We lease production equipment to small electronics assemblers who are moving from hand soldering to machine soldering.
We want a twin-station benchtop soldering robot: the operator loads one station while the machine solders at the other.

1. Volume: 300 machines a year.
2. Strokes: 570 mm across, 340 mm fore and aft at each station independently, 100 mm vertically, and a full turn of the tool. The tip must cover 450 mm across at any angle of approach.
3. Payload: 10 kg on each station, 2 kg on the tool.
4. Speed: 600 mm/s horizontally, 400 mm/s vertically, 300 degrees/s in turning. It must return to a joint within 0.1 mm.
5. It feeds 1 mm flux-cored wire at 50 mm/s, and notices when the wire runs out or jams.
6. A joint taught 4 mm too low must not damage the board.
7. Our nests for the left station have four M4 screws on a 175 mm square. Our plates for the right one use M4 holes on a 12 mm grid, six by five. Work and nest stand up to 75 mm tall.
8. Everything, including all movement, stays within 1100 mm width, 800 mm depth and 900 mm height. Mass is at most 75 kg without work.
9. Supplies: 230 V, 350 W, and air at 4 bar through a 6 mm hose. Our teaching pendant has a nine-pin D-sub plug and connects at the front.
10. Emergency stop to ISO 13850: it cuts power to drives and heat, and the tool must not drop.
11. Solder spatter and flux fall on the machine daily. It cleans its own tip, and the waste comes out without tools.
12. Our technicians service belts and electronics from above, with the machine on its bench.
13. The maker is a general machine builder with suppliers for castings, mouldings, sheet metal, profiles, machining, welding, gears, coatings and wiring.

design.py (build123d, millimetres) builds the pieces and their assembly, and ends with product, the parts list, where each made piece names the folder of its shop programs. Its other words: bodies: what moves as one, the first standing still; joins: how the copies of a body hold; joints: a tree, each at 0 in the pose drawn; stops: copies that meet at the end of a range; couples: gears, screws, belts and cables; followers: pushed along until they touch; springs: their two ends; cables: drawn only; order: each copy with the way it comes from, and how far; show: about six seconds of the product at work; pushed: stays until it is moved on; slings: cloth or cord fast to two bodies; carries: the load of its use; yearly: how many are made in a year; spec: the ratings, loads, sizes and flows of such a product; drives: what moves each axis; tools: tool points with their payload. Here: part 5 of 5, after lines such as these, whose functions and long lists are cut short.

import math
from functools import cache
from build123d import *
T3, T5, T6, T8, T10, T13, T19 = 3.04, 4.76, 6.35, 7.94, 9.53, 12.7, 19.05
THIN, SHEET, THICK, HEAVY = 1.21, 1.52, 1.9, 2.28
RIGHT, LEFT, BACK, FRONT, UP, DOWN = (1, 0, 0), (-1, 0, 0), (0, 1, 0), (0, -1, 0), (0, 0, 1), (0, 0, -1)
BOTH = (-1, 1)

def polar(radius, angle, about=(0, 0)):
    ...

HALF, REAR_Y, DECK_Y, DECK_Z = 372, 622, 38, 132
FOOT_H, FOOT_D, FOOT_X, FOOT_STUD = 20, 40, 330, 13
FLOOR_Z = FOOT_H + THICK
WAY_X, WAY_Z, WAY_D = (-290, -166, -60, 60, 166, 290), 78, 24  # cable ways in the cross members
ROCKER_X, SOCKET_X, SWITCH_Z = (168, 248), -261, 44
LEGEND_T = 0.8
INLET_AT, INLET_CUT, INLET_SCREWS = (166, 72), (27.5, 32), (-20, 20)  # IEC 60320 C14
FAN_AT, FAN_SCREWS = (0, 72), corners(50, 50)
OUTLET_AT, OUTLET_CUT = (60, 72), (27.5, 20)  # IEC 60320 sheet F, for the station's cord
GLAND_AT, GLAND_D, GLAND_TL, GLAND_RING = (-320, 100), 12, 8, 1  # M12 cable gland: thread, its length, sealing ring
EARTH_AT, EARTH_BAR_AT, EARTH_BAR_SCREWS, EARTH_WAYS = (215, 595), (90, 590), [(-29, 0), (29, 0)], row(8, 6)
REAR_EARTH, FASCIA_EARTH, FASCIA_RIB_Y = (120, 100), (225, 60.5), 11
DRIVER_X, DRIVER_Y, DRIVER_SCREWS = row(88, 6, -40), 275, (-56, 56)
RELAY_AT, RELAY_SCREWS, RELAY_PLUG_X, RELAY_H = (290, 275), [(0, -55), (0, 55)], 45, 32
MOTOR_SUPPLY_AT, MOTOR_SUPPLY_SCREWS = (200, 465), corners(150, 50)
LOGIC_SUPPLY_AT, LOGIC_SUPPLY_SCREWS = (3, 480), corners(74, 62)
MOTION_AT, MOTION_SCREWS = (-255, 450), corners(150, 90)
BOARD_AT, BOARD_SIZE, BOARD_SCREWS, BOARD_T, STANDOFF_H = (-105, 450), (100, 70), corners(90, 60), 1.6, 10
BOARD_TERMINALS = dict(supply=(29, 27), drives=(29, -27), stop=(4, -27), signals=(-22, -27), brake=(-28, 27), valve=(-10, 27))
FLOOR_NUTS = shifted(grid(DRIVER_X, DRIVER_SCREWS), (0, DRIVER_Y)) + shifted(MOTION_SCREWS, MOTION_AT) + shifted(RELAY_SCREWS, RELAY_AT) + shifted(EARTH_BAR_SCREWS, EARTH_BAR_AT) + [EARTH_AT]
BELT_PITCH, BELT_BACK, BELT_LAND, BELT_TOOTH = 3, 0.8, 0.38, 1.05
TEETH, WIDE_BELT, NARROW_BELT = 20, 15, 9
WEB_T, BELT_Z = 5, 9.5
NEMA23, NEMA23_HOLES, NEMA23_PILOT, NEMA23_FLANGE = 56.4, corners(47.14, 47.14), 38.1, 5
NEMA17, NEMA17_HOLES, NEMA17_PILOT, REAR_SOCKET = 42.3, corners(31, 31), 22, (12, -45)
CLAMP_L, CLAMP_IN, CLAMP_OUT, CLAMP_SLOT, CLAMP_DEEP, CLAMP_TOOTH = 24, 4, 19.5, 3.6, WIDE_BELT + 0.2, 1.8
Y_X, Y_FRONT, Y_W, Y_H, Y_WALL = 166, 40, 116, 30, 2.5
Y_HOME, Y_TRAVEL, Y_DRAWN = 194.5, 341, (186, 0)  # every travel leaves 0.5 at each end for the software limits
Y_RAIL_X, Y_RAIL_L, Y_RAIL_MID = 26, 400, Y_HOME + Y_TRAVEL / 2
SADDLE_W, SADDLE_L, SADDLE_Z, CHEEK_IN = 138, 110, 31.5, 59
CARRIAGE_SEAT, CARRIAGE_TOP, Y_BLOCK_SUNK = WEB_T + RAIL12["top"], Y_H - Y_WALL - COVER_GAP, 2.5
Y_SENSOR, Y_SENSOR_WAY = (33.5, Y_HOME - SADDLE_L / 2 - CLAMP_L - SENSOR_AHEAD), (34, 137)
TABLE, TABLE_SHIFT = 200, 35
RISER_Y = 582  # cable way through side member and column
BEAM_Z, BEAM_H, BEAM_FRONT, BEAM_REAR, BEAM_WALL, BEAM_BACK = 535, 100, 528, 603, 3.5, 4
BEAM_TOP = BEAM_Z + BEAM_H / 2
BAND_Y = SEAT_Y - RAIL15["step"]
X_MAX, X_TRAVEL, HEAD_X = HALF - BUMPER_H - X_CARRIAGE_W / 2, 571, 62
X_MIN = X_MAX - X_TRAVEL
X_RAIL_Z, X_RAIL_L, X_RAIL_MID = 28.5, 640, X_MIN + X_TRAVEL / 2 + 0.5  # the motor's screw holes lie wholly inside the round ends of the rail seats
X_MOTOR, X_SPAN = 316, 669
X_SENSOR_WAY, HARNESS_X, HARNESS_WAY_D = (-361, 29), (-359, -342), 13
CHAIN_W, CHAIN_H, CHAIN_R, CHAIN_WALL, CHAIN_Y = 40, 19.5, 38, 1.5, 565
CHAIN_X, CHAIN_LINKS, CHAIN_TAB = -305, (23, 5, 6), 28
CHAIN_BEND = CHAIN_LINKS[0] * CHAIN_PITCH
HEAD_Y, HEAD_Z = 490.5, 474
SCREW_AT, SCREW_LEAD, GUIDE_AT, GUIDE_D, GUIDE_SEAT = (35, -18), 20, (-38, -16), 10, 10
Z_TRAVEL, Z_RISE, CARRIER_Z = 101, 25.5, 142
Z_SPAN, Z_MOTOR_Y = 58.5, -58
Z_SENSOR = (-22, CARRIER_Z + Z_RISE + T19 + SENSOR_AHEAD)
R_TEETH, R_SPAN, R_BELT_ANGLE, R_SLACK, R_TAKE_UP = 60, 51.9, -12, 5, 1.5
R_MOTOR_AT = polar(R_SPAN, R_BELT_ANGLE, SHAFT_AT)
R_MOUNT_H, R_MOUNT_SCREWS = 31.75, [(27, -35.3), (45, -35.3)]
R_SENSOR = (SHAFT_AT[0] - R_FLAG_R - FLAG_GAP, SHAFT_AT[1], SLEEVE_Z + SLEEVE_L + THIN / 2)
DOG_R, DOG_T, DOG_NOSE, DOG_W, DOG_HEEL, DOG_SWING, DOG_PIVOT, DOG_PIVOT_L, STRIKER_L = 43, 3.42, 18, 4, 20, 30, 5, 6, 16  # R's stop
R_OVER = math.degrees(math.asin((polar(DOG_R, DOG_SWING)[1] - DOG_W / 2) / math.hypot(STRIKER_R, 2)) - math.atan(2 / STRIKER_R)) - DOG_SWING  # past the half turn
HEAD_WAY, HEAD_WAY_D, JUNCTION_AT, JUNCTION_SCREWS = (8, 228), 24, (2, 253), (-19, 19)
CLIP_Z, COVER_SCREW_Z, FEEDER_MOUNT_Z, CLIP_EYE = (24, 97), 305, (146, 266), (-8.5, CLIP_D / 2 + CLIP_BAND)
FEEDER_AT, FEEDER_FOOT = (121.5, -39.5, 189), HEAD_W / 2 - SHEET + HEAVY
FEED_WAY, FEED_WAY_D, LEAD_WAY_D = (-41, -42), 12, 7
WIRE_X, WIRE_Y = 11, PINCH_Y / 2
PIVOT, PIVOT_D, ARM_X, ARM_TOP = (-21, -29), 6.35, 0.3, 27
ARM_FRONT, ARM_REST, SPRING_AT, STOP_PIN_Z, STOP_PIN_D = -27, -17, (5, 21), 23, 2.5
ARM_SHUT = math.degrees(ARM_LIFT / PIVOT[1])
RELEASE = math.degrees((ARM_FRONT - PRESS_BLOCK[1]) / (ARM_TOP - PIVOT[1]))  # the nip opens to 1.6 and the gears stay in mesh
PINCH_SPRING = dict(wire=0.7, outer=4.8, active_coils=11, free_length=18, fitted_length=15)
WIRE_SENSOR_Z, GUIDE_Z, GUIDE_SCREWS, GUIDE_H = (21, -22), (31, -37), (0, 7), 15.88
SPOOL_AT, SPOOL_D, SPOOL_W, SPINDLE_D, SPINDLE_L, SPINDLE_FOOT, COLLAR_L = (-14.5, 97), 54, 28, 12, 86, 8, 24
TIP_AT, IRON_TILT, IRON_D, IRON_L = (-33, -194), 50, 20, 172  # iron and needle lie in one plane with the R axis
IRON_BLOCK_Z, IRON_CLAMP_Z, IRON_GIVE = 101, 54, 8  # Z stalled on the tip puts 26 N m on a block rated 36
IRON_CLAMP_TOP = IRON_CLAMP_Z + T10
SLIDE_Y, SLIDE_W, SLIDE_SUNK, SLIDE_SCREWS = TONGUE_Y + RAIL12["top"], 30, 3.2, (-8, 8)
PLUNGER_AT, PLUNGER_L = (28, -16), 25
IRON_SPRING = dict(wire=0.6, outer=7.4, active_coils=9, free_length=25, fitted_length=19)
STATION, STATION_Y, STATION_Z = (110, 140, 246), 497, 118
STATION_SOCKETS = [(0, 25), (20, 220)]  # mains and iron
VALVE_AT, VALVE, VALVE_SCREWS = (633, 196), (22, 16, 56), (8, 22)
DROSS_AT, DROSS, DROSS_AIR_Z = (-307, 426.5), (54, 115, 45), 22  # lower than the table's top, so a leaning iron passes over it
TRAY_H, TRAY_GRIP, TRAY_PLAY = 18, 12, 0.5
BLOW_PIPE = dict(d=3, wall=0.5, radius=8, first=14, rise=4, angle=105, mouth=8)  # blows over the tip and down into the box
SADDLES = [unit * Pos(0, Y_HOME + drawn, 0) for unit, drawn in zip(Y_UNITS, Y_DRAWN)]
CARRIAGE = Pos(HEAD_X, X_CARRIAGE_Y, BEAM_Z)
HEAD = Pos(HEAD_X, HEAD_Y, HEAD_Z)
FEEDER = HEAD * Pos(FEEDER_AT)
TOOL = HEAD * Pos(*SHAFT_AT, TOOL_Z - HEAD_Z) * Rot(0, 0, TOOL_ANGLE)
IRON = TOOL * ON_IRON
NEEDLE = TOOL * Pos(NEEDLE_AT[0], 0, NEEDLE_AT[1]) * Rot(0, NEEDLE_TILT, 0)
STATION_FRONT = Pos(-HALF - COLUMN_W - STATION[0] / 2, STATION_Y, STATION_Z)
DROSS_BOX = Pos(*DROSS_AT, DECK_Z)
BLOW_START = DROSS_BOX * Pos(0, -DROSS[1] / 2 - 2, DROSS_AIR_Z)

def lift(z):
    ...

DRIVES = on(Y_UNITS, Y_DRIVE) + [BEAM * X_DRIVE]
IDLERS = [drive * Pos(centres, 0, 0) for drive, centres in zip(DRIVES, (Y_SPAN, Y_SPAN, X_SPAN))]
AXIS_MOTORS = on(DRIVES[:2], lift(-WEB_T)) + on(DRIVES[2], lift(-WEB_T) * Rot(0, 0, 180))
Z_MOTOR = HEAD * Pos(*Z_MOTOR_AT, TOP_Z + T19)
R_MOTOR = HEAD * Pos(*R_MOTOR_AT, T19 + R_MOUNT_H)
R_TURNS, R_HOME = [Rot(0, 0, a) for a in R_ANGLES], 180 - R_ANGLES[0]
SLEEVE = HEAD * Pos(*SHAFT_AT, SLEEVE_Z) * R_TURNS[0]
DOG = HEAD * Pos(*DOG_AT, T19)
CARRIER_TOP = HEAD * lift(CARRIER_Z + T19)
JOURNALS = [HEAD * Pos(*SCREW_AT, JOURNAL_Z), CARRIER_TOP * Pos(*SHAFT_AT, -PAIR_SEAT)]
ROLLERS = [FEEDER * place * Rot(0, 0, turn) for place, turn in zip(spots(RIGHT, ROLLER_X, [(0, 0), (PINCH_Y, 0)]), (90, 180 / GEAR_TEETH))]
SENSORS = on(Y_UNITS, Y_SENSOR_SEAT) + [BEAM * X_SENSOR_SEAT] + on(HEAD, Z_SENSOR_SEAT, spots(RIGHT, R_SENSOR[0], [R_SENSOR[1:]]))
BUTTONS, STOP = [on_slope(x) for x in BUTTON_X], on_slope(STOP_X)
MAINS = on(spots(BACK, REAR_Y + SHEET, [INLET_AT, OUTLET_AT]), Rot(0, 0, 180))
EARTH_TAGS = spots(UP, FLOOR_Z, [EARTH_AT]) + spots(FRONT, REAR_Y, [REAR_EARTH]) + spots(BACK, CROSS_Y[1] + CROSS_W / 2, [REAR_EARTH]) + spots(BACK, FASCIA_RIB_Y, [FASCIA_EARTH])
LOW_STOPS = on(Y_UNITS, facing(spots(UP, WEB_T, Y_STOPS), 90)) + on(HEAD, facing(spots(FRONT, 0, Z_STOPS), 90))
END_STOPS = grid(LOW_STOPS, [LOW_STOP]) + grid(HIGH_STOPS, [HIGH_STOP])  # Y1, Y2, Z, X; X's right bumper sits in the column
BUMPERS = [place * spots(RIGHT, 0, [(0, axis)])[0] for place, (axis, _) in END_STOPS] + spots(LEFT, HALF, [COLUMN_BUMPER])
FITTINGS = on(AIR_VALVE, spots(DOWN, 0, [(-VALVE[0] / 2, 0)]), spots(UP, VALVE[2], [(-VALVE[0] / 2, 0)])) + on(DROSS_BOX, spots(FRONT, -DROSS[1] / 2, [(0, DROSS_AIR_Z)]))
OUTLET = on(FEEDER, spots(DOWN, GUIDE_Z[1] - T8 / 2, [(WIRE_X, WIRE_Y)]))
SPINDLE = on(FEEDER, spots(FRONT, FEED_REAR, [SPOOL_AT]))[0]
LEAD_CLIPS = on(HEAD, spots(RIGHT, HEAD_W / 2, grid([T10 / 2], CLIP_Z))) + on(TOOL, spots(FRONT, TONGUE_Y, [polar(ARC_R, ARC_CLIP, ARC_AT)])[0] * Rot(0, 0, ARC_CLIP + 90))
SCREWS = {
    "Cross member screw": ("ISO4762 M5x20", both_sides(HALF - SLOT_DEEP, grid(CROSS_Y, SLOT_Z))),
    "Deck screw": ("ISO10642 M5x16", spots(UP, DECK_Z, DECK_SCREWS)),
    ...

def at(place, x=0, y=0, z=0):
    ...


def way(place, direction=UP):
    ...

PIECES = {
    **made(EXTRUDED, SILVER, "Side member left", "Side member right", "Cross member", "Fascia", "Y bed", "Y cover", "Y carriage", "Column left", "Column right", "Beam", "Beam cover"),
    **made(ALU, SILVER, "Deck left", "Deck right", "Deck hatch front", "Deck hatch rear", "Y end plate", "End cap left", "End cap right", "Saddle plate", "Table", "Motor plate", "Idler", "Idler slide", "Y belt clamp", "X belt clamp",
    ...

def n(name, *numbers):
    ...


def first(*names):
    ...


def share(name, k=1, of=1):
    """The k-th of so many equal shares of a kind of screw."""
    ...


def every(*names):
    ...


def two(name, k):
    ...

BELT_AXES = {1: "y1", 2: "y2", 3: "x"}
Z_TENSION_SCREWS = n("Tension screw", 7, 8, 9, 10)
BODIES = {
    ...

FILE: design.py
    "tool": first("Spline shaft", "Shaft clamp", "Arc bracket", "Iron plate", "Iron rail", "Buffer block", "Iron spring", "Arc clip nut") + ["Lead clip-3", "Lock spacer-2", "Lock nut-2", *two("Fixed bearing inner", 2)]
    + every("Shaft clamp screw", "Shaft set screw", "Arc screw", "Arc clip screw", "Iron rail screw", "Buffer screw"),
    "iron": first("Iron block", "Iron slide", "Iron clamp", "Shoulder screw", "Iron handle", "Iron sleeve", "Iron tip", "Needle rod", "Rod swivel", "Needle swivel", "Needle link", "Needle")
    + every("Iron block screw", "Iron slide screw", "Iron clamp screw", "Rod set screw", "Link screw", "Needle screw"),
    "drive roller": ["Small motor shaft-1", "Feed roller-1", "Feed gear-1", "Roller set screw-1"],
    "pinch arm": first("Pinch arm", "Pinch pin", "Lever shaft", "Lever clip", "Release lever", "Pinch pin screw") + two("Cross pin", 1),
    "pinch roller": ["Feed roller-2", "Feed gear-2"],
    "spool": first("Spool", "Solder coil"),
    "dross tray": ["Dross tray-1"],
}


def joint(name, kind, parent, child, place, axis=UP, **more):
    return {"name": name, "type": kind, "on": parent, "moves": child, "at": at(place), "axis": way(place, axis), **more}


RANGES = {
    "y1": [-Y_DRAWN[0], Y_TRAVEL - Y_DRAWN[0]],
    "y2": [-Y_DRAWN[1], Y_TRAVEL - Y_DRAWN[1]],
    "x": [X_MIN - HEAD_X, X_MAX - HEAD_X],
    "z": [Z_RISE - Z_TRAVEL, Z_RISE],
    "r": [R_HOME + s * (180 + R_OVER) for s in BOTH],
}
JOINTS = [
    joint("y1", "slide", "frame", "left table", SADDLES[0] * Pos(Y_RAIL_X, 0, CARRIAGE_SEAT), BACK, range=RANGES["y1"]),
    joint("y2", "slide", "frame", "right table", SADDLES[1] * Pos(Y_RAIL_X, 0, CARRIAGE_SEAT), BACK, range=RANGES["y2"]),
    joint("x", "slide", "frame", "head", CARRIAGE * lift(X_RAIL_Z), RIGHT, range=RANGES["x"]),
    joint("z", "slide", "head", "carrier", CARRIER_TOP * Pos(*GUIDE_AT), range=RANGES["z"]),
    joint("r", "hinge", "carrier", "tool", JOURNALS[1], range=RANGES["r"]),
    joint("stop dog", "hinge", "head", "stop dog", DOG * lift(THICK + DOG_T / 2), range=[-DOG_SWING, DOG_SWING]),
    joint("feed", "hinge", "head", "drive roller", ROLLERS[0]),
    joint("iron give", "slide", "tool", "iron", IRON * Pos(0, SLIDE_Y, IRON_BLOCK_Z), range=[0, IRON_GIVE]),
    joint("release", "hinge", "head", "pinch arm", FEEDER * Pos(0, *PIVOT), RIGHT, range=[ARM_SHUT, RELEASE]),  # at 0 the spring presses the roller on the wire
    joint("pinch roller", "hinge", "pinch arm", "pinch roller", ROLLERS[1]),
    joint("spool", "hinge", "head", "spool", SPINDLE * lift(SPINDLE_FOOT + SPOOL_W / 2)),
    joint("dross tray", "slide", "frame", "dross tray", DROSS_BOX * lift(TRAY_H / 2), LEFT, range=[0, DROSS[0]], comes_out=True),
    *[joint(axis + " motor", "hinge", "frame", axis + " rotor", DRIVES[k - 1]) for k, axis in BELT_AXES.items()],
    *[joint(axis + " idler", "hinge", "frame", axis + " idler", IDLERS[k - 1] * lift(BELT_Z)) for k, axis in BELT_AXES.items()],
    joint("z screw", "hinge", "head", "ball screw", JOURNALS[0]),
    joint("z motor", "hinge", "head", "z rotor", Z_MOTOR),
    joint("r sleeve", "hinge", "head", "sleeve", SLEEVE),
    joint("r motor", "hinge", "head", "r rotor", R_MOTOR),
]
DEGREES_A_MM = 360 / (TEETH * BELT_PITCH)
LONG_BELTS = {1: ("Y belt-1", "Y belt clamp-1"), 2: ("Y belt-2", "Y belt clamp-2"), 3: ("X belt-1", "X belt clamp-1")}
COUPLES = [
    *[{"follows": axis + " motor", "drive": axis, "ratio": DEGREES_A_MM, "between": [f"Axis pulley-{k}", LONG_BELTS[k][1]], "belt": LONG_BELTS[k][0]} for k, axis in BELT_AXES.items()],
    *[{"follows": axis + " idler", "drive": axis + " motor", "between": [f"Idler-{k}", f"Axis pulley-{k}"], "belt": LONG_BELTS[k][0]} for k, axis in BELT_AXES.items()],
    {"follows": "z screw", "drive": "z", "ratio": -360 / SCREW_LEAD, "between": ["Ball screw-1", "Ball nut-1"], "unit": True},
    {"follows": "z motor", "drive": "z screw", "ratio": 1, "between": ["Z pulley-1", "Z pulley-2"], "belt": "Z belt-1"},
    {"follows": "r sleeve", "drive": "r", "ratio": 1, "between": ["Spline nut-1", "Spline shaft-1"]},
    {"follows": "r motor", "drive": "r sleeve", "ratio": R_TEETH / TEETH, "between": ["R motor pulley-1", "R pulley-1"], "belt": "R belt-1"},
    {"follows": "pinch roller", "drive": "feed", "ratio": -1, "between": ["Feed gear-2", "Feed gear-1"]},
]
STOPS = [
    *[{"joint": axis, "at": RANGES[axis][end], "between": [copy, f"Bumper-{2 * k + end + 1}"]}
      for k, (axis, copy) in enumerate((("y1", "Y carriage-1"), ("y2", "Y carriage-2"), ("z", "Nut carrier-1"), ("x", "X carriage-1"))) for end in (0, 1)],
    *[{"joint": "r", "at": end, "between": ["Stop dog-1", "Back plate-1"]} for end in RANGES["r"]],
    *[{"joint": "stop dog", "at": s * DOG_SWING, "between": ["Stop dog-1", "Back plate-1"]} for s in BOTH],
    {"joint": "dross tray", "at": 0, "between": ["Dross tray-1", "Dross box wall-1"]},
    {"joint": "iron give", "at": 0, "between": ["Shoulder screw-1", "Buffer block-1"]},
    {"joint": "iron give", "at": IRON_GIVE, "between": ["Iron clamp-1", "Buffer block-1"]},
    {"joint": "release", "at": ARM_SHUT, "between": ["Pinch arm-1", "Arm stop pin-1"]},
    {"joint": "release", "at": RELEASE, "between": ["Pinch arm-1", "Pressure block-1"]},
]
FLOOR_NUT_COPIES, REAR_NUT = n("Clinch nut", *range(1, len(FLOOR_NUTS) + 1)), f"Clinch nut-{len(FLOOR_NUTS) + 1}"
CLINCHED = {"Floor-1": n("Standoff", 1, 2, 3, 4) + FLOOR_NUT_COPIES, "Rear panel-1": n("Small clinch nut", 1, 2, 3, 4) + [REAR_NUT],
            "Chain bracket-1": two("Small clinch nut", 3), "R sensor bracket-1": two("Small clinch nut", 4)}
COLUMNS = {"Column left-1": n("Column dowel", 1, 2, 3), "Column right-1": n("Column dowel", 4, 5, 6)}
JOINS = [
    *[[copy, "Fascia-1", "snap"] for copy in two("Rocker housing", 1)],
    *[[copy, sheet, "press"] for sheet, nuts in CLINCHED.items() for copy in nuts],  # the sheet flows into a groove of the shank
    *[[copy, f"Idler-{k}", "press"] for k in BELT_AXES for copy in two("Idler bearing outer", k)],
    *[[f"Feed gear-{k}", f"Feed roller-{k}", "press"] for k in (1, 2)],
    *[[f"Base grommet-{k + 1}", wall, "press"] for k, wall in enumerate([copy for copy in two("Cross member", 1) for _ in WAY_X] + first("Side member left", "Side member right"))],
    *[[f"Sensor grommet-{k + 1}", wall, "press"] for k, wall in enumerate(two("Y bed", 1) + ["Beam-1"])],
    *[[copy, "Beam-1", "press"] for copy in two("Beam grommet", 1)],
    ["Head grommet-1", "Back plate-1", "press"],
    *[[copy, "Feeder bracket-1", "press"] for copy in ["Feeder grommet-1"] + two("Lead grommet", 1)],
    *[[copy, "Ball bush-1", "snap"] for copy in two("Bush circlip", 1)],
    ["Ball bush-1", "Nut carrier-1", "glue"],  # retaining compound
    ["R bearing inner-1", "Spline sleeve-1", "press"],
    ["Floating bearing inner-1", "Ball screw-1", "press"],
    *[[f"Cross pin-{k}", copy, "press"] for k, hub in ((1, "Pinch arm-1"), (2, "Release lever-1")) for copy in (hub, "Lever shaft-1")],  # sprung in from 2.4 across
    ["Arm stop pin-1", "Feeder body-1", "press"],
    *[[f"Bed dowel-{k + 1}", f"Cross member-{k % 2 + 1}", "press"] for k in range(4)],
    *[[copy, column, "press"] for column, dowels in COLUMNS.items() for copy in dowels],
    *[[copy, "Back plate-1", "press"] for copy in n("Head dowel", 1, 2, 3)],
    ["Shaft clamp-1", "Spline shaft-1", "clamp"],
    ["Iron clamp-1", "Iron handle-1", "clamp"],
    ["Dross box wall-1", "Dross box back-1", "weld"],
    ["Blow pipe-1", "Air fitting-3", "glue"],  # retaining compound
]


def put(what, direction=None, travel=60):
    step = {"put": [what] if isinstance(what, str) else what}
    return step if direction is None else {**step, "from": list(direction), "travel": travel}


def fasten(*groups):
    """Steps that drive screws along their own axes; a bare name stands for all of that kind."""
    steps = {}
    for copy in [c for group in groups for c in (share(group) if isinstance(group, str) else group)]:
        name, _, number = copy.rpartition("-")
        standard, places = SCREWS[name]
        steps.setdefault((tuple(way(places[int(number) - 1])), int(standard.split("x")[1]) + 30), []).append(copy)
    return [put(names, direction, travel) for (direction, travel), names in steps.items()]


def aside(name, steps, direction, travel):
    return [{"group": name, "steps": steps}, put("@" + name, direction, travel)]


def against(direction):
    return [-v for v in direction]


def bearing(name, k):
    return [f"{name} bearing inner-{k}", f"{name} bearing outer-{k}"]


def bumper(j):
    return put([f"Bumper-{j}", f"Bumper stud-{j}"], way(BUMPERS[j - 1]))


def end_stops(*numbers):
    """Stop blocks, each with its bumper."""
    steps = []
    for j in numbers:
        copy = f"Low end stop-{j}" if j <= len(LOW_STOPS) else "High end stop-1"
        steps += aside(f"end stop {j}", [put(copy), bumper(j)], way(END_STOPS[j - 1][0]), 60) + fasten(two("End stop screw", j))
    return steps


def wind(belt_copy):
    return {"put": [belt_copy], "in_place": "wound"}


def earth(k):
    return [put(f"Earth tag-{k}", way(EARTH_TAGS[k - 1]), 30), put(f"Earth washer-{k}", way(EARTH_TAGS[k - 1]), 30), *fasten(n("Earth screw", k))]


def belt_wheels(k):
    """Motor, idler and home sensor of Y1, Y2 or X."""
    out = way(DRIVES[k - 1])
    motor = [put([f"Axis motor-{k}", f"Axis motor shaft-{k}"]), put(f"Axis pulley-{k}", out), *fasten(two("Pulley set screw", k))]
    idler = [put(f"Idler-{k}"), put(bearing("Idler", 2 * k - 1), against(out)), put(f"Idler spacer-{k}", out), put(bearing("Idler", 2 * k), out)]
    return [
        *aside(f"motor {k}", motor, against(out), 110), *fasten(share("Motor screw", k, 4)),
        {"put": [f"Idler slide-{k}"], "path": [[-7 * v for v in out], [40 * v for v in way(DRIVES[k - 1], RIGHT)]]},
        put(f"Idler shim-{2 * k - 1}", out), *aside(f"idler {k}", idler, out, 60), put(f"Idler shim-{2 * k}", out), *fasten(n("Idler screw", k)),
        put([f"Home sensor-{k}", f"Sensor grommet-{k}"], out), *fasten(two("Sensor screw", k)),
    ]


def y_unit(k):
    """The belt goes over the flanges while the idler slide is loose and slid toward the motor."""
    bed = [
        put(f"Y bed-{k}"), put(two("Y rail", k), UP), *fasten(share("Y rail screw", k, 2)), put(two("Y block", k), BACK, 480),
        *belt_wheels(k), wind(f"Y belt-{k}"), *fasten(two("Tension screw", k)), *end_stops(2 * k - 1, 2 * k),
    ]
    return [
        *aside(f"bed {k}", bed, UP, 90), *fasten(share("Bed screw", k, 2)),
        *aside(f"carriage {k}", [put(f"Y carriage-{k}"), put(f"Y belt clamp-{k}", FRONT), put(f"Short flag-{k}", FRONT), *fasten(two("Y clamp screw", k))], UP, 60),
        *fasten(share("Y block screw", k, 2)),
        {"put": [f"Belt pad-{k}"], "path": [[0, -CLAMP_L - 1, 0], [0, 0, 40]]}, *fasten(two("Pad screw", k)),
        put(f"Y end plate-{2 * k - 1}", FRONT, 20), put(f"Y end plate-{2 * k}", BACK), *fasten(share("End plate screw", k, 2)),
        put(f"Y cover-{k}", UP), *fasten(share("Y cover screw", k, 2)),
        put(f"Saddle plate-{k}", UP),
    ]


SLOPE_OUT = way(STOP)
FASCIA_STEPS = [
    put("Fascia-1"),
    *[put([f"Button body-{k}", f"Button cap-{k}"], SLOPE_OUT) for k in range(1, 7)], put(n("Button nut", *range(1, 7)), against(SLOPE_OUT)),
    put("Stop legend-1", SLOPE_OUT), put(first("Stop body", "Stop head"), SLOPE_OUT), put("Stop nut-1", against(SLOPE_OUT)),
    put(["Rocker housing-1", "Green rocker-1"], FRONT), put(["Rocker housing-2", "Red rocker-1"], FRONT),
    put(first("Pendant socket", "Pendant socket insert"), FRONT), put(two("Jack post", 1), FRONT), put(two("Socket nut", 1), BACK), *earth(4),
]
BEAM_STEPS = [
    put("Beam-1"), put(two("Beam grommet", 1), UP), put(two("X rail", 1), FRONT), *fasten("X rail screw"), put(two("X block", 1), RIGHT, 360),
    *belt_wheels(3),
    *aside("x belt", [put("X belt clamp-1"), wind("X belt-1"), put("Belt pad-3", BACK, 30), *fasten(two("Pad screw", 3))], FRONT, 60), *fasten(two("Tension screw", 3)),
    *aside("x carriage", [put("X carriage-1"), put("Long flag-1", LEFT), *fasten(two("Flag screw", 2))], FRONT, 60),
    *fasten("X block screw", "X clamp screw"), *end_stops(7), put("Motor hood-1", BACK), *fasten("Hood screw"),
]
LIFT_STEPS = [
    put("Bottom plate-1"), put(bearing("R", 1), UP), put("Large retainer-1", UP), *fasten("Ring screw"),
    put("Spline sleeve-1", DOWN, 80), put("Stop dog-1", UP), put("Dog pivot-1", UP), put("R motor post-1", UP),
    # The short belts of R and Z are laid round their pulleys first, and go on with them.
    *aside("r drive", [put(first("R motor", "R motor shaft")), put("R motor mount-1", DOWN), *fasten("R motor screw"), put("R motor pulley-1", DOWN), *fasten(n("Pulley set screw", 9)),
                       put("R pulley-1", DOWN), wind("R belt-1")], UP, 80),
    *fasten("R mount screw"), put("R flag-1", UP), *fasten(two("Flag screw", 3)),
    put(first("Spline nut", "Spline shaft"), DOWN, 200), *fasten("Sleeve set screw", "Striker screw"),
    put("Guide shaft-1", UP, 180),
    *aside("carrier", [put("Nut carrier-1"), put("Ball bush-1", UP), put("Bush circlip-1", DOWN), put("Bush circlip-2", UP), put(bearing("Fixed", 3), UP), put(bearing("Fixed", 4), UP), put("Small retainer-2", UP), put("Short flag-3", UP),
                       *fasten(two("Retainer screw", 2), two("Flag screw", 1))], UP, 160),
    put("Lock spacer-2", UP), put("Lock nut-2", UP),
    # The floating bearing is pressed on by its inner ring, and passes through the seat of the ball nut.
    *aside("ball screw", [put(first("Ball screw", "Ball nut")), put(bearing("Floating", 1), DOWN)], UP, 280), *fasten("Ball nut screw"),
    *aside("top plate", [put("Top plate-1"), put(bearing("Fixed", 2), DOWN), put(bearing("Fixed", 1), DOWN), put("Small retainer-1", DOWN), *fasten(two("Retainer screw", 1))], UP, 60),
    put("Lock spacer-1", UP), put("Lock nut-1", UP),
    *aside("z motor", [put(first("Z motor", "Z motor shaft")), put("Motor plate-1", UP), *fasten(share("Motor screw", 4, 4))], FRONT, 90),
    *aside("z belt", [put("Z pulley-1"), put("Z pulley-2", UP), wind("Z belt-1")], UP, 40), *fasten(n("Pulley set screw", 7, 8), Z_TENSION_SCREWS),
]

FEEDER_STEPS = [
    put("Feeder body-1"), put("Arm stop pin-1", RIGHT), put(first("Small motor", "Small motor shaft"), LEFT), *fasten("Feed motor screw"),
    *aside("drive roller", [put("Feed roller-1"), put("Feed gear-1", LEFT)], RIGHT, 40), *fasten("Roller set screw"),
    put("Feeder bracket-1", BACK), put(["Feeder grommet-1"] + two("Lead grommet", 1), BACK), put("Feeder cheek-1", FRONT, 80), *fasten("Feeder plate screw"),
    {"group": "pinch arm", "steps": [put("Feed roller-2"), put("Feed gear-2", LEFT), put("Pinch pin-1", RIGHT), put("Pinch arm-1", LEFT), *fasten("Pinch pin screw")]},
    {"put": ["@pinch arm"], "path": [[0, -2, 0], [40, 0, 0]]},
    put("Release lever-1", FRONT), put("Lever shaft-1", RIGHT, 90), put("Lever clip-1", DOWN), put("Cross pin-1", FRONT), put("Cross pin-2", DOWN),
    put("Pressure block-1", RIGHT), *fasten("Pressure block screw"), put("Pinch spring-1", FRONT), *fasten("Pressure screw"),
    put(two("Guide block", 1) + two("Wire sensor", 1), RIGHT), *fasten("Guide screw"), put("Wire bush-1", UP), put("Tube fitting-1", DOWN),
    put("Feeder skirt-1", DOWN), put("Feeder cover-1", FRONT, 80), *fasten("Feeder cover screw"),
    put("Spool spindle-1", FRONT), *fasten("Spindle screw"), put(first("Spool", "Solder coil"), FRONT, 100), put("Spool collar-1", FRONT), *fasten("Collar set screw"),
]
TOOL_BACK, IRON_UP = way(TOOL, BACK), way(IRON)
TOOL_STEPS = [
    put("Iron plate-1"), put("Iron rail-1", TOOL_BACK), *fasten("Iron rail screw"), put("Iron block-1", against(IRON_UP)),
    put("Buffer block-1", way(IRON, RIGHT)), *fasten("Buffer screw"), put("Iron spring-1", against(IRON_UP)),
    put("Iron slide-1", TOOL_BACK), *fasten("Iron block screw"), put("Iron clamp-1", against(IRON_UP)), *fasten("Iron slide screw"), put("Shoulder screw-1", IRON_UP),
    put("Arc bracket-1", TOOL_BACK), put("Shaft clamp-1", UP), *fasten("Arc screw"), put("Lead clip-3", against(TOOL_BACK)), *fasten("Arc clip screw"), put("Arc clip nut-1", TOOL_BACK),
    put(first("Iron handle", "Iron sleeve", "Iron tip"), IRON_UP, 180), *fasten("Iron clamp screw"),
    put("Needle rod-1", against(IRON_UP), 90), put("Rod swivel-1", against(IRON_UP)), *fasten("Rod set screw"),
    put("Needle link-1", against(TOOL_BACK)), put("Needle swivel-1", TOOL_BACK), *fasten("Link screw"),
    {"put": ["Needle-1"], "path": [[34 * v for v in way(NEEDLE)], [60 * v for v in TOOL_BACK]]}, *fasten("Needle screw"),
]
FLOOR_STEPS = [
    put("Floor-1"), put(CLINCHED["Floor-1"], DOWN), put("Interface board-1", UP),
    put(first("Motor supply", "Logic supply", "Motion controller", "Safety relay", "Earth bar") + n("Stepper driver", *range(1, 7)), UP),
    *fasten("Board screw", "Motor supply screw", "Logic supply screw", "Controller screw", "Relay screw", "Driver screw", "Earth bar screw"), *earth(1),
]
REAR_STEPS = [
    put("Rear panel-1"), put(n("Small clinch nut", 1, 2, 3, 4), FRONT), put(REAR_NUT, BACK),
    put(first("Mains inlet", "Mains outlet"), BACK), put(first("Gland", "Gland seal", "Gland dome"), BACK), put(first("Fan", "Gland nut"), FRONT), *fasten("Inlet screw", "Fan screw"), *earth(2),
]


def fitting(k):
    return put([f"Air fitting-{k}", f"Air fitting collar-{k}"], way(FITTINGS[k - 1]), 30)


ORDER = [
    put("Side member left-1"), put(two("Cross member", 1), RIGHT), put("Side member right-1", RIGHT),
    put(n("Slot nut", 1, 2, 5, 6), BACK, 120), *fasten("Cross member screw"), put(n("Slot nut", 3, 4, 7, 8), BACK),
    put(n("Base grommet", *range(1, 13)), FRONT), put("Base grommet-13", RIGHT), put("Base grommet-14", LEFT), *earth(3), put(n("Bed dowel", 1, 2, 3, 4), UP),
    *aside("fascia", FASCIA_STEPS, FRONT, 80), put("End cap left-1", LEFT), put("End cap right-1", RIGHT), *fasten("End cap screw"),
    *aside("floor", FLOOR_STEPS, DOWN, 60), *fasten("Floor screw"), *[put([f"Foot-{k}", f"Foot stud-{k}"], DOWN) for k in (1, 2, 3, 4)],
    *aside("rear panel", REAR_STEPS, BACK, 60), *fasten("Rear panel screw"),
    # The base is wired now, on its feet and open on top. To plug in the leads of the axes later, the hatch's halves are lifted out again, with the tables run aside.
    put(first("Deck left", "Deck right"), UP), put("Deck hatch front-1", UP), put("Deck hatch rear-1", UP), *fasten("Deck screw", "Hatch screw"), *y_unit(1), *y_unit(2),
    *aside("dross box", [put("Dross box back-1"), put("Dross box wall-1", RIGHT, 80), fitting(3)], UP, 60), *fasten("Dross box screw"),
    {"put": ["Blow pipe-1"], "path": [[0, 25, 0], [0, 0, 100]]},
    put("Table-1", UP), *fasten("Table screw", "Saddle screw"),
    *aside("left column", [put("Column left-1"), put(COLUMNS["Column left-1"], RIGHT)], LEFT, 60), *fasten(share("Column bolt", 1, 2)),
    *aside("beam", BEAM_STEPS, RIGHT, 60), *fasten(share("Beam bolt", 1, 2)),
    *aside("right column", [put("Column right-1"), put(COLUMNS["Column right-1"], LEFT), bumper(8)], RIGHT, 60), *fasten(share("Column bolt", 2, 2), share("Beam bolt", 2, 2)),
    put(two("Column cap", 1), UP), *fasten("Column cap screw"),
    put("Beam cover-1", FRONT), *fasten("Beam cover screw"),
    *aside("back plate", [put("Back plate-1"), *aside("r sensor bracket", [put("R sensor bracket-1"), put(CLINCHED["R sensor bracket-1"], LEFT)], FRONT, 60), *fasten("R bracket screw"),
                          put("Home sensor-4", FRONT), put("Home sensor-5", RIGHT), *fasten(two("Sensor screw", 4), "R sensor screw"), *end_stops(5, 6), put(n("Head dowel", 1, 2, 3), FRONT), put("Junction block-1", FRONT), put("Head grommet-1", BACK),
                          *aside("chain bracket", [put("Chain bracket-1"), put(CLINCHED["Chain bracket-1"], DOWN)], BACK, 60), *fasten("Junction screw", "Chain bracket screw")], FRONT, 120),
    *fasten("Back plate screw"),
    {"group": "lift", "steps": LIFT_STEPS}, {"put": ["@lift"], "path": [[0, -12, 0], [8, 0, 0], [0, -110, 0]]}, *fasten("Bottom plate screw", "Top plate screw", "Guide set screw"),
    put("Cable chain-1", BACK), *fasten("Chain screw"),
    put("Feeder spacer-1", RIGHT), *aside("feeder", FEEDER_STEPS, RIGHT, 80), *fasten("Feeder mount screw"),
    put("Head lid-1", UP), *fasten("Lid screw"), put("Head cover-1", FRONT, 120), put(two("Lead clip", 1), RIGHT), *fasten("Head cover screw", "Clip screw"),
    *aside("tool", TOOL_STEPS, DOWN, 40), *fasten("Shaft clamp screw", "Shaft set screw"),
    *aside("station bracket", [put("Station bracket-1"), put("Air valve-1", LEFT), *fasten("Valve screw"), fitting(1), fitting(2)], BACK, 150), *fasten("Bracket screw"),
    put(two("Station spacer", 1), LEFT), put(first("Station case", "Station panel", "Station display", "Station switch") + n("Station key", 1, 2, 3), LEFT), *fasten("Station screw"),
    put("Dross tray-1", LEFT, 80),
]




def route(start, *moves):
    """Corners of a cable's way; each move names the coordinates that change."""
    points = [tuple(start)]
    for move in moves:
        points.append(tuple(move.get(axis, v) for axis, v in zip("xyz", points[-1])))
    return points


def to(**move):
    return move


def within(place, points):
    return [at(place, *p) for p in points]


def cable(d, finish="black rubber", radius=0, **runs):
    """Each run lists the corners that one body holds; they are rounded at `radius`, or at the least that the cable bears."""
    stations = [(body, Vector(*p)) for body, points in runs.items() for p in points]
    stations = stations[:1] + [b for a, b in zip(stations, stations[1:]) if (b[1] - a[1]).length > 0.01]
    legs = [b[1] - a[1] for a, b in zip(stations, stations[1:])]
    wanted = [0] + [max(radius, 3.3 * d) * math.tan(math.radians(a.get_angle(b)) / 2) for a, b in zip(legs, legs[1:])] + [0]
    room = [min(1, leg.length / max(a + b, 0.01)) for leg, a, b in zip(legs, wanted, wanted[1:])]
    cuts = [w * min(a, b) for w, a, b in zip(wanted, [1] + room, room + [1])]
    through = []
    for k, leg in enumerate(legs):
        for (body, p), step in ((stations[k], cuts[k]), (stations[k + 1], -cuts[k + 1])):
            point = [round(v, 2) for v in p + leg.normalized() * step]
            if not through or math.dist(point, through[-1][1]) > 0.8:
                through.append([body, point, [round(v, 4) for v in leg.normalized()]])
    return {"d": d, "finish": finish, "through": through}


def loom(a, b, y, z):
    """From one terminal up into the loom behind the drivers, and down to another."""
    return route(a, to(z=z), to(y=y), to(x=b[0]), to(y=b[1]), to(z=b[2]))


def hop(a, b, z):
    return route(a, to(z=z), to(x=b[0], y=b[1]), to(z=b[2]))


AXES = ("z", "r", "feed", "y1", "y2", "x")
CORES = {"L": "#6b3a1e plastic", "N": "#2050c0 plastic", "PE": "#8fb51c plastic"}
POLES = {1: "red plastic", -1: "black plastic"}
SIGNAL = "grey plastic"


def driver_plug(axis, plug):
    return DRIVER_X[AXES.index(axis)] + 32, DRIVER_Y + {"step": -26, "motor": 12, 1: 33, -1: 39}[plug], FLOOR_Z + 24


def motor_supply(terminal):
    return MOTOR_SUPPLY_AT[0] - 99, MOTOR_SUPPLY_AT[1] + {"L": -38, "N": -28.5, "PE": -19, -1: 9.5, 1: 19}[terminal], FLOOR_Z + 20


def logic_supply(terminal):
    return LOGIC_SUPPLY_AT[0] + 41, LOGIC_SUPPLY_AT[1] + {"L": 19, "N": 9.5, "PE": 0, -1: -9.5, 1: -19}[terminal], FLOOR_Z + 20


def controller_plug(x, side=-1):
    return MOTION_AT[0] + x, MOTION_AT[1] + side * 50, FLOOR_Z + 20


def board_terminal(name, pole=0):
    x, y = BOARD_TERMINALS[name]
    return BOARD_AT[0] + x - 2.54 * pole, BOARD_AT[1] + y, FOOT_H + STANDOFF_H + BOARD_T + 9


def relay_terminal(side, y, x=0):
    return RELAY_AT[0] + side * RELAY_PLUG_X + x, RELAY_AT[1] + y, FLOOR_Z + RELAY_H


def earth_way(k):
    return EARTH_BAR_AT[0] + EARTH_WAYS[k], EARTH_BAR_AT[1], FLOOR_Z + 4


def into_tag(k):
    return within(EARTH_TAGS[k], [(-32, 0, 2.3), (-17, 0, 2.3)])


def outlet_tab(s):
    return at(MAINS[1], 7 * s, -2 if s else 2, -30)


def rocker_tab(k, switched, core):
    return ROCKER_X[k] + (-5 if switched else 5), 26, SWITCH_Z + (5.5 if core == "L" else -5.5)


def from_rocker(k, switched, core, s):
    """From a rocker's tab, low under the buttons' wires, to its lane in the front cross member's way for mains."""
    lane = 2 * k + (not switched)
    x, z = WAY_X[5] + 4.2 * (lane - 1.5), 2.1 * s
    across = [] if k else [to(x=x - 35, y=110 - 6 * lane)]
    return route(rocker_tab(k, switched, core), to(y=36), to(y=(95 if k else 72 - 8 * lane), z=SWITCH_Z - 6 + z), *across, to(x=x, y=148, z=WAY_Z + z), to(y=200))


def mains_core(core, s):
    """Double-insulated cores of 1 mm2. They keep to the right half of the base, and share no way with a 24 V wire."""
    fed, cut = relay_terminal(1, -15 - 5 * s), relay_terminal(1, 25 - 5 * s)
    motors, logic = motor_supply(core), logic_supply(core)
    inlet, outlet = at(MAINS[0], 7 * s, 3, -30), outlet_tab(s)
    heater_out, heater_in, main_out, main_in = [from_rocker(k, switched, core, s) for k in (0, 1) for switched in (True, False)]
    return [cable(4, CORES[core], frame=points) for points in (
        main_in + route(main_in[-1], to(y=380), to(x=inlet[0], y=500), to(y=535, z=inlet[2]), to(y=inlet[1])),
        main_out + route(main_out[-1], to(y=220, z=90), to(x=fed[0], y=fed[1]), to(z=fed[2])),
        route(fed, to(z=72), to(x=349, y=320), to(y=388 + 2.1 * s, z=62), to(x=74 + 2.1 * s), to(y=logic[1]), to(x=logic[0]), to(z=logic[2])),
        route(cut, to(z=70), to(y=398 - 2.1 * s, z=62), to(x=135), to(x=motors[0], y=motors[1]), to(z=motors[2])),
        heater_in + route(heater_in[-1], to(y=255, z=90), to(x=cut[0], y=cut[1]), to(z=cut[2])),
        heater_out + route(heater_out[-1], to(y=372), to(x=140, y=518), to(x=outlet[0]), to(y=540, z=WAY_Z - 2), to(y=574)) + [outlet],
    )]


def button_wires(place, tab, k, way_x, end):
    """Both wires of a button on the slope, under the Y motor and through the front cross member."""
    wires = []
    for s, finish in POLES.items():
        x, z = polar(7, 45 * k + 10 * s, (way_x, WAY_Z))
        moves = to(y=60 + 4 * k + s), to(x=x), to(y=110), to(y=145, z=z), to(y=196), to(y=222 + 4 * k + s, z=112), to(x=end[0] + s), to(y=end[1]), to(z=end[2])
        wires.append(cable(1.6, finish, frame=[at(place, s * tab[0], 0, -tab[1])] + route(at(place, s * tab[0], 0, -58), *moves)))
    return wires


def y_leads(k):
    x, plug, end = BOTH[k] * Y_X, driver_plug(BELT_AXES[k + 1], "motor"), controller_plug(28 + 5 * k)
    motor = route(at(AXIS_MOTORS[k], NEMA23 / 2 + 4, 0, -49), to(y=200), to(x=plug[0], y=plug[1] - 60), to(y=plug[1]), to(z=plug[2]))
    sensor = route(at(SENSORS[k], 12.5, 3, 2.5), to(x=x + Y_SENSOR_WAY[0] - 1.5, y=Y_SENSOR_WAY[1] + 2), to(z=112), to(x=x + 6, y=150, z=76), to(y=196), to(y=250 + 4 * k, z=106), to(x=end[0]), to(y=end[1]), to(z=end[2]))
    return [cable(5, frame=motor), cable(2.5, SIGNAL, frame=sensor)]


def riser(start, y, side, layer):
    """From a terminal through the rear cross member and up the left column; side and layer give its place in the bundle."""
    return route(start, to(z=WAY_Z + 3 * layer), to(x=WAY_X[0] + 4.6 * side, y=y), to(y=RISER_Y + 4.6 * side), to(x=2.6 * layer - HALF - 18), to(z=BEAM_Z - 3 * layer))


CHAIN_LOW, CHAIN_HIGH = BEAM_TOP + 8, BEAM_TOP + 2 * CHAIN_R + CHAIN_H - 8


def through_chain(d, finish, frame, y, head, **more):
    """A cable in its lane of the chain."""
    r = (CHAIN_HIGH - CHAIN_LOW) / 2
    bend = [polar(r / math.cos(math.pi / 20), a, (CHAIN_X + CHAIN_BEND, CHAIN_LOW + r)) for a in range(-81, 90, 18)]
    bend = [(x, CHAIN_Y + y, z) for x, z in bend]
    return cable(d, finish, frame=frame + [(CHAIN_X - 6, CHAIN_Y + y, CHAIN_LOW)] + bend[:5], head=bend[5:] + head, **more)


def head_cable(d, finish, start, y, side, layer, lane, head):
    below = riser(start, y, side, layer)
    return through_chain(d, finish, below + route(below[-1], to(x=HARNESS_X[layer > 0] + (0.7 if side else -3.2), y=RISER_Y + 2.2 * side), to(z=CHAIN_LOW)), lane, head)


def into_head(lane, x, z, *inside):
    """From the chain's end through the back plate's way, at x and z from its middle."""
    x, z = HEAD_WAY[0] + x, HEAD_WAY[1] + z
    return within(HEAD, route((x, CHAIN_Y + lane - HEAD_Y, CHAIN_HIGH - HEAD_Z), to(y=24, z=z), *inside))


def junction(x, deck=6):
    return JUNCTION_AT[0] + x, -deck, JUNCTION_AT[1] - 6


def wire_sensor_lead(k):
    start = (FEEDER_AT[0] + GUIDE_H / 2, FEEDER_AT[1] + 11, FEEDER_AT[2] + WIRE_SENSOR_Z[k])
    end = junction(12.25 - 7 * k)
    return cable(2.5, SIGNAL, head=within(HEAD, route(start, to(y=22), to(x=end[0], z=HEAD_WAY[1] + 1 - 3 * k), to(y=end[1]), to(z=end[2]))))


STATION_MAINS, STATION_OUT = [at(STATION_FRONT, x, STATION[1] + 5, z) for x, z in STATION_SOCKETS]
CLIP_LINE = at(LEAD_CLIPS[0], CLIP_EYE[0], 0, CLIP_EYE[1])
LEAD_LOOP = [(95, -115, -5), (62, -130, -42)]  # slack of the iron's lead between head and arc, for all of Z and R together
X_SENSOR_RISER = riser(controller_plug(-5, 1), 530, 1, 1)
CABLES = [
    *mains_core("L", 1), *mains_core("N", -1),
    cable(2.5, CORES["PE"], frame=route((INLET_AT[0] + 1, EARTH_AT[1], INLET_AT[1] + 8), to(x=EARTH_AT[0] - 32), to(z=FLOOR_Z + 2.3), to(x=EARTH_AT[0] - 17))),
    *[cable(2.5, CORES["PE"], frame=points) for points in (
        loom(at(EARTH_TAGS[0], -13, 0, 4.5), earth_way(5), 573, 45),
        route(earth_way(4), to(z=WAY_Z - 9), to(x=125, y=578), to(x=WAY_X[5]), to(y=140), to(x=into_tag(3)[0][0], y=50, z=FASCIA_EARTH[1])) + into_tag(3),
        route(earth_way(3), to(z=60)) + into_tag(1),
        route(earth_way(2), to(z=60)) + into_tag(2),
        route(earth_way(0), to(z=WAY_Z - 9), to(x=WAY_X[3], y=576), to(y=520), to(x=logic_supply("PE")[0], y=logic_supply("PE")[1]), to(z=logic_supply("PE")[2])),
        route(earth_way(1), to(z=40), to(x=OUTLET_AT[0], y=580, z=56), to(z=outlet_tab(0)[2])) + [outlet_tab(0)],
    )],
    cable(2.5, CORES["PE"], frame=hop(motor_supply("PE"), logic_supply("PE"), 56)),
    *[cable(2.5, CORES["PE"], frame=route(supply("PE"), to(z=52), to(x=supply("PE")[0] + out, z=62), to(x=supply(-1)[0] + out / 4, y=supply(-1)[1], z=78)) + [supply(-1)]) for supply, out in ((motor_supply, 16), (logic_supply, -16))],
    cable(6, frame=route(at(MAINS[1], z=3), to(y=668), to(x=STATION_MAINS[0], z=STATION_MAINS[2]), to(y=STATION_MAINS[1]))),  # the station's three-core cord, without its plugs
    # 24 V rails
    *[cable(3, finish, frame=hop(motor_supply(s), board_terminal("supply", s), 90)) for s, finish in POLES.items()],
    *[cable(3, finish, frame=loom(board_terminal("drives", s), driver_plug("feed", s), 380 - 2 * s, 88 + 2 * s)) for s, finish in POLES.items()],
    *[cable(3, finish, frame=hop(driver_plug(a, s), driver_plug(b, s), 62)) for a, b in zip(AXES, AXES[1:]) for s, finish in POLES.items()],
    *[cable(2, finish, frame=hop(logic_supply(s), controller_plug(52 - 3 * s, 1), 100 + 2 * s)) for s, finish in POLES.items()],
    cable(4, SIGNAL, frame=hop(logic_supply(1), relay_terminal(-1, 36), 116)),  # a sheathed pair
    *[cable(1.6, finish, frame=route(logic_supply(s), to(z=WAY_Z + s), to(x=WAY_X[2], y=515), to(y=610), to(x=FAN_AT[0] - 30))) for s, finish in POLES.items()],
    # Step and direction, the board's signals, the panel
    *[cable(4, SIGNAL, frame=loom(controller_plug(-60 + 6 * k), driver_plug(axis, "step"), 340 + 5 * k, 98) if k > 1 else hop(controller_plug(-60 + 6 * k), driver_plug(axis, "step"), 98)) for k, axis in enumerate(AXES)],
    cable(4, SIGNAL, frame=hop(controller_plug(58), board_terminal("signals"), 66)),
    *[wire for k, button in enumerate(BUTTONS[:5]) for wire in button_wires(button, (4.75, 37), k, WAY_X[3 if k else 2], controller_plug(4 * k - 16))],
    # The button beside the stop resets the safety relay; each contact of the stop has a channel of its own
    *button_wires(BUTTONS[5], (4.75, 37), 5, WAY_X[3], relay_terminal(-1, -10, 4)),
    *[wire for k, y in enumerate((4, -4)) for wire in button_wires(STOP * Pos(0, y, LEGEND_T), (3, 34), 6 + k, WAY_X[3], relay_terminal(-1, 10 * k, -4 * k))],
    cable(4, SIGNAL, frame=hop(board_terminal("stop"), relay_terminal(-1, 24), 106)),
    cable(5, SIGNAL, frame=route((SOCKET_X, 12, SWITCH_Z), to(y=60), to(x=WAY_X[0], y=130, z=WAY_Z), to(y=200), to(x=controller_plug(14)[0], y=controller_plug(14)[1], z=88), to(z=FLOOR_Z + 20))),
    # Motors and home sensors of Y1, Y2 and X
    *y_leads(0), *y_leads(1),
    cable(5, frame=route(driver_plug("x", "motor"), to(z=111), to(x=WAY_X[5], y=470), to(y=530, z=WAY_Z + 3), to(y=RISER_Y), to(x=HALF + 15), to(z=BEAM_Z), to(x=X_MOTOR + NEMA23 / 2 + 3), to(y=at(AXIS_MOTORS[2], z=-45)[1]))),
    cable(2.5, SIGNAL, frame=X_SENSOR_RISER + route(X_SENSOR_RISER[-1], to(x=-366), to(x=X_SENSOR_WAY[0], y=576, z=BEAM_Z + X_SENSOR_WAY[1]), to(y=BAND_Y - 10)) + [at(SENSORS[2], -3.5, -4.5, 10)]),
    # Through the chain: Z, R and feed motors, the head's sensors, the brake
    head_cable(5, "black rubber", driver_plug("z", "motor"), 380, 0, -1, -2, into_head(-2, -6, 3, to(y=-6), to(x=-4, y=Z_MOTOR_Y + NEMA23 / 2 + 4, z=236))),
    head_cable(4, "black rubber", driver_plug("r", "motor"), 440, 1, -1, 3, into_head(3, 5, -5, to(y=-18), to(x=R_MOTOR_AT[0] + REAR_SOCKET[0], y=R_MOTOR_AT[1]), to(z=T19 + R_MOUNT_H - REAR_SOCKET[1]))),
    head_cable(4, "black rubber", driver_plug("feed", "motor"), 480, -1, -1, -7,
               [(84, CHAIN_Y - 7, CHAIN_HIGH), (84, 522, CHAIN_HIGH)] + within(FEEDER, route((FEED_WAY[0], 71, CHAIN_HIGH - HEAD_Z - FEEDER_AT[2]), to(z=FEED_WAY[1]), to(y=0), to(z=-NEMA17 / 2 - 3)))),
    head_cable(5, SIGNAL, controller_plug(-40, 1), 530, 0, 1, 13, into_head(13, 2, 4, to(y=-12), to(z=junction(0)[2]))),
    head_cable(4, SIGNAL, board_terminal("brake"), 525, -1, 1, 8, into_head(8, -4, -6, to(y=-8), to(x=0, y=Z_MOTOR_Y + NEMA23 / 2, z=220))),
    cable(2.5, SIGNAL, head=within(HEAD, [(Z_SENSOR[0] + 4.5, -6, Z_SENSOR[1] + 3.5), (Z_SENSOR[0] + 4.5, -6, 220), (junction(-8.75)[0], -6, 236), junction(-8.75)])),
    cable(2.5, SIGNAL, head=within(HEAD, route((R_SENSOR[0] + 1.5, R_SENSOR[1] + 12.5, R_SENSOR[2] - 4), to(y=-34), to(y=-26, z=46), to(x=-54.5, y=-14), to(y=-6, z=60), to(z=232), to(x=junction(-12.25)[0]), to(z=junction(0)[2])))),
    wire_sensor_lead(0), wire_sensor_lead(1),
    # The iron's lead, the wire's tube, the wire itself. Lead and tube hang free between head and iron; their loops are given to the nearest body
    through_chain(4.5, "black rubber", route(STATION_OUT, to(y=662), to(x=-402, y=622, z=420), to(z=CHAIN_LOW + 2), to(x=-372, y=CHAIN_Y - 12)), -12,
                  route((80, CHAIN_Y - 12, CHAIN_HIGH), to(y=520, z=CHAIN_HIGH + 8), to(x=128, y=512), to(y=CLIP_LINE[1]), to(z=590), to(x=CLIP_LINE[0], z=582), to(z=HEAD_Z - 6)) + [at(TOOL, *LEAD_LOOP[0])],
                  radius=22, tool=[at(TOOL, *LEAD_LOOP[1]), *within(LEAD_CLIPS[2], [(CLIP_EYE[0], y, CLIP_EYE[1]) for y in (-24, 27)]), *within(TOOL, [(27, -5, -75), (44, -6, -36), (94, 0, -30), (122, 0, -62)])],
                  iron=[at(IRON, z=IRON_L)]),
    cable(3, "white plastic", radius=70, head=[at(OUTLET[0], z=6), at(OUTLET[0], z=45)] + within(HEAD, [(75, -72, 32), (48, -101, 12), (-20, -101, 5), (-112, -99, 12)]),
          tool=within(TOOL, [(-37, 22, 11), (-9, 24, -24), (-11, 6, -62)]), iron=[at(NEEDLE, z=72), at(NEEDLE, z=56)]),
    cable(1, "tin", head=within(FEEDER, [(WIRE_X, 0, SPOOL_AT[1]), (WIRE_X, WIRE_Y, 55), (WIRE_X, WIRE_Y, GUIDE_Z[1] - 10)])),
    # Shop air to the valve and on to the tip cleaner, and the valve's lead
    cable(6, radius=30, frame=route(at(FITTINGS[0], z=6), to(z=3), to(y=700))),
    cable(6, radius=24, frame=[at(FITTINGS[1], z=6), at(FITTINGS[1], z=76), (-364, 606, 332), (-362, 566, 292), (-362, 530, 244), (-352, 490, 195), (-352, 380, 195), (-352, 325, DECK_Z + DROSS_AIR_Z), at(FITTINGS[2], z=44), at(FITTINGS[2], z=6)]),
    cable(4, SIGNAL, frame=route(board_terminal("valve"), to(z=WAY_Z + 7), to(x=WAY_X[1], y=525), to(y=584), to(x=GLAND_AT[0], y=598, z=GLAND_AT[1]), to(y=660),
          to(x=-425), to(z=VALVE_AT[1]), to(x=-HALF - VALVE[0] - 1.5, z=VALVE_AT[1] + 40), to(y=VALVE_AT[0] + 6))),
]

BLOW_BEND_END = polar(BLOW_PIPE["radius"], 180 - BLOW_PIPE["angle"], (BLOW_PIPE["first"] + 2 * BLOW_PIPE["radius"], BLOW_PIPE["radius"] + BLOW_PIPE["rise"]))
BLOW_MOUTH = at(BLOW_START, 0, *polar(BLOW_PIPE["mouth"] - 2, 90 - BLOW_PIPE["angle"], BLOW_BEND_END))

product = {
    "name": "Benchtop twin-table soldering robot",
    "yearly": 300,
    "pieces": PIECES,
    "bodies": BODIES,
    "joins": JOINS,
    "joints": JOINTS,
    "stops": STOPS,
    "couples": COUPLES,
    "followers": [{"joint": "stop dog", "between": ["Stop dog-1", "Striker screw-1"], "pushed": True}],
    "slings": [["Cable chain-1", "frame", "head"]],  # it rolls along the beam at radius 38
    "springs": [
        {"copy": "Pinch spring-1", "from": ["head", at(FEEDER, SPRING_AT[0], ARM_FRONT + 3 - PINCH_SPRING["fitted_length"], SPRING_AT[1])], "to": ["pinch arm", at(FEEDER, SPRING_AT[0], ARM_FRONT + 3, SPRING_AT[1])]},
        {"copy": "Iron spring-1", "from": ["tool", at(IRON, *PLUNGER_AT, IRON_CLAMP_TOP + IRON_SPRING["fitted_length"])], "to": ["iron", at(IRON, *PLUNGER_AT, IRON_CLAMP_TOP)]},
    ],
    # Rated is half the holding torque: 0.6 N m on a 19.1 mm pulley or a 20 mm lead, 0.21 N m through 3 to 1 or direct.
    "drives": [
        *[{"joint": axis, "by": [f"Axis motor-{k}", f"Axis motor shaft-{k}"], "rated": 60, "peak": 125, "speed": 600} for k, axis in BELT_AXES.items()],
        {"joint": "z", "by": ["Z motor-1", "Z motor shaft-1"], "rated": 165, "peak": 335, "speed": 400, "brake": True},
        {"joint": "r", "by": ["R motor-1", "R motor shaft-1"], "rated": 0.6, "peak": 1.2, "speed": 300},
        {"joint": "feed", "by": ["Small motor-1", "Small motor shaft-1"], "rated": 0.2, "peak": 0.4, "speed": 370},
    ],
    "tools": [
        {"on": "Shaft clamp-1", "at": at(IRON), "payload_kg": 2},  # the tip stands 33 off the R axis; at every angle it reaches x -253.5 to 250.5 and the table's whole depth
        {"on": "Table-1", "at": at(SADDLES[0], 0, TABLE_SHIFT, SADDLE_Z + T6 + T10), "payload_kg": 10},
        {"on": "Saddle plate-2", "at": at(SADDLES[1], z=SADDLE_Z + T6), "payload_kg": 10},
    ],
    "carries": [{"on": ["Table-1"], "newtons": 100}, {"on": ["Saddle plate-2"], "newtons": 100}, {"on": ["Shaft clamp-1"], "newtons": 20}],
    # Rails. Mains 230 V 4 A: fused inlet, red rocker, logic supply; through two paths of the safety relay (L and N) to the motor supply,
    #   and from there through the green rocker and the outlet to the 150 W station.
    #   Earth: inlet, its own screw in the floor, the earth bar; from there to supplies, outlet (station and tip), rear panel, frame and fascia.
    #   The 0 V of both supplies is bonded to earth. Earth seats and the threads of the frame are masked, so its screws carry the earth on.
    #   Motor rail 24 V 14.6 A: motor supply, interface board, the six drivers in a chain (1.5 mm2 a pole); the supply's soft start charges them.
    #   Logic rail 24 V 2.2 A: logic supply to the motion controller, the safety relay and the fan; the controller feeds sensors, buttons and pendant.
    # Motors. Drivers 1 to 6 (4.2 A) feed Z 2.8 A, R 1.7 A and feed 1.7 A through the left column and the chain, Y1 and Y2 2.8 A
    #   through the front cross member, X 2.8 A through the right column. Each has a step and direction cable from the controller.
    # Sensors. Y1, Y2 and X home run to controller inputs; Z and R home and both wire sensors meet in the head's junction block.
    # Stop. Either contact of the stop button drops the safety relay: drives and heater lose their mains, and its third path opens the board's RUN,
    #   which feeds the Z brake (output Q1) and the air valve (Q2), so the brake holds and the air shuts. Only the reset button closes the relay again,
    #   and not with a welded contact. The controller reads both RUN and the motor rail. Brake and valve (0.3 A) draw on that rail through fuse F1.
    #   The steppers run open loop and have no encoders.
    "cables": CABLES,
    "order": ORDER,
    "show": [
        {"move": {"x": -180, "y1": 30, "y2": 0, "z": 10}, "seconds": 0.8},
        {"move": {"z": -57}, "seconds": 0.4},
        {"move": {"feed": 120, "spool": -37}, "seconds": 0.4},
        {"move": {"z": -30}, "seconds": 0.3},
        {"move": {"x": -140, "y1": -20, "r": -90}, "seconds": 0.5},
        {"move": {"z": -57}, "seconds": 0.3},
        {"move": {"y1": 50, "feed": 320, "spool": -99}, "seconds": 0.6},
        {"move": {"z": 20, "y2": 240}, "seconds": 0.6},
        {"move": {"x": 100, "y1": -Y_DRAWN[0], "r": 120}, "seconds": 1},
        {"move": {"z": -66}, "seconds": 0.4},
        {"move": {"feed": 440, "spool": -136}, "seconds": 0.4},
        {"move": {"z": 20}, "seconds": 0.3},
        {"move": {"x": -328, "y2": 0, "r": 15}, "seconds": 0.8},
        {"move": {"z": -72}, "seconds": 0.4},
        {"move": {"z": 20}, "seconds": 0.4},
        {"move": {"x": 0, "y1": 0, "z": 0, "r": 0}, "seconds": 0.6},
    ],
    "spec": {"grams": 65000, "volts": 230, "watts": 350, "hot": {"Iron tip-1": 380}, "flows": [{"of": "air", "bar": 4, "in": at(FITTINGS[2], z=9), "out": BLOW_MOUTH, "bore": 1.8}]},
}
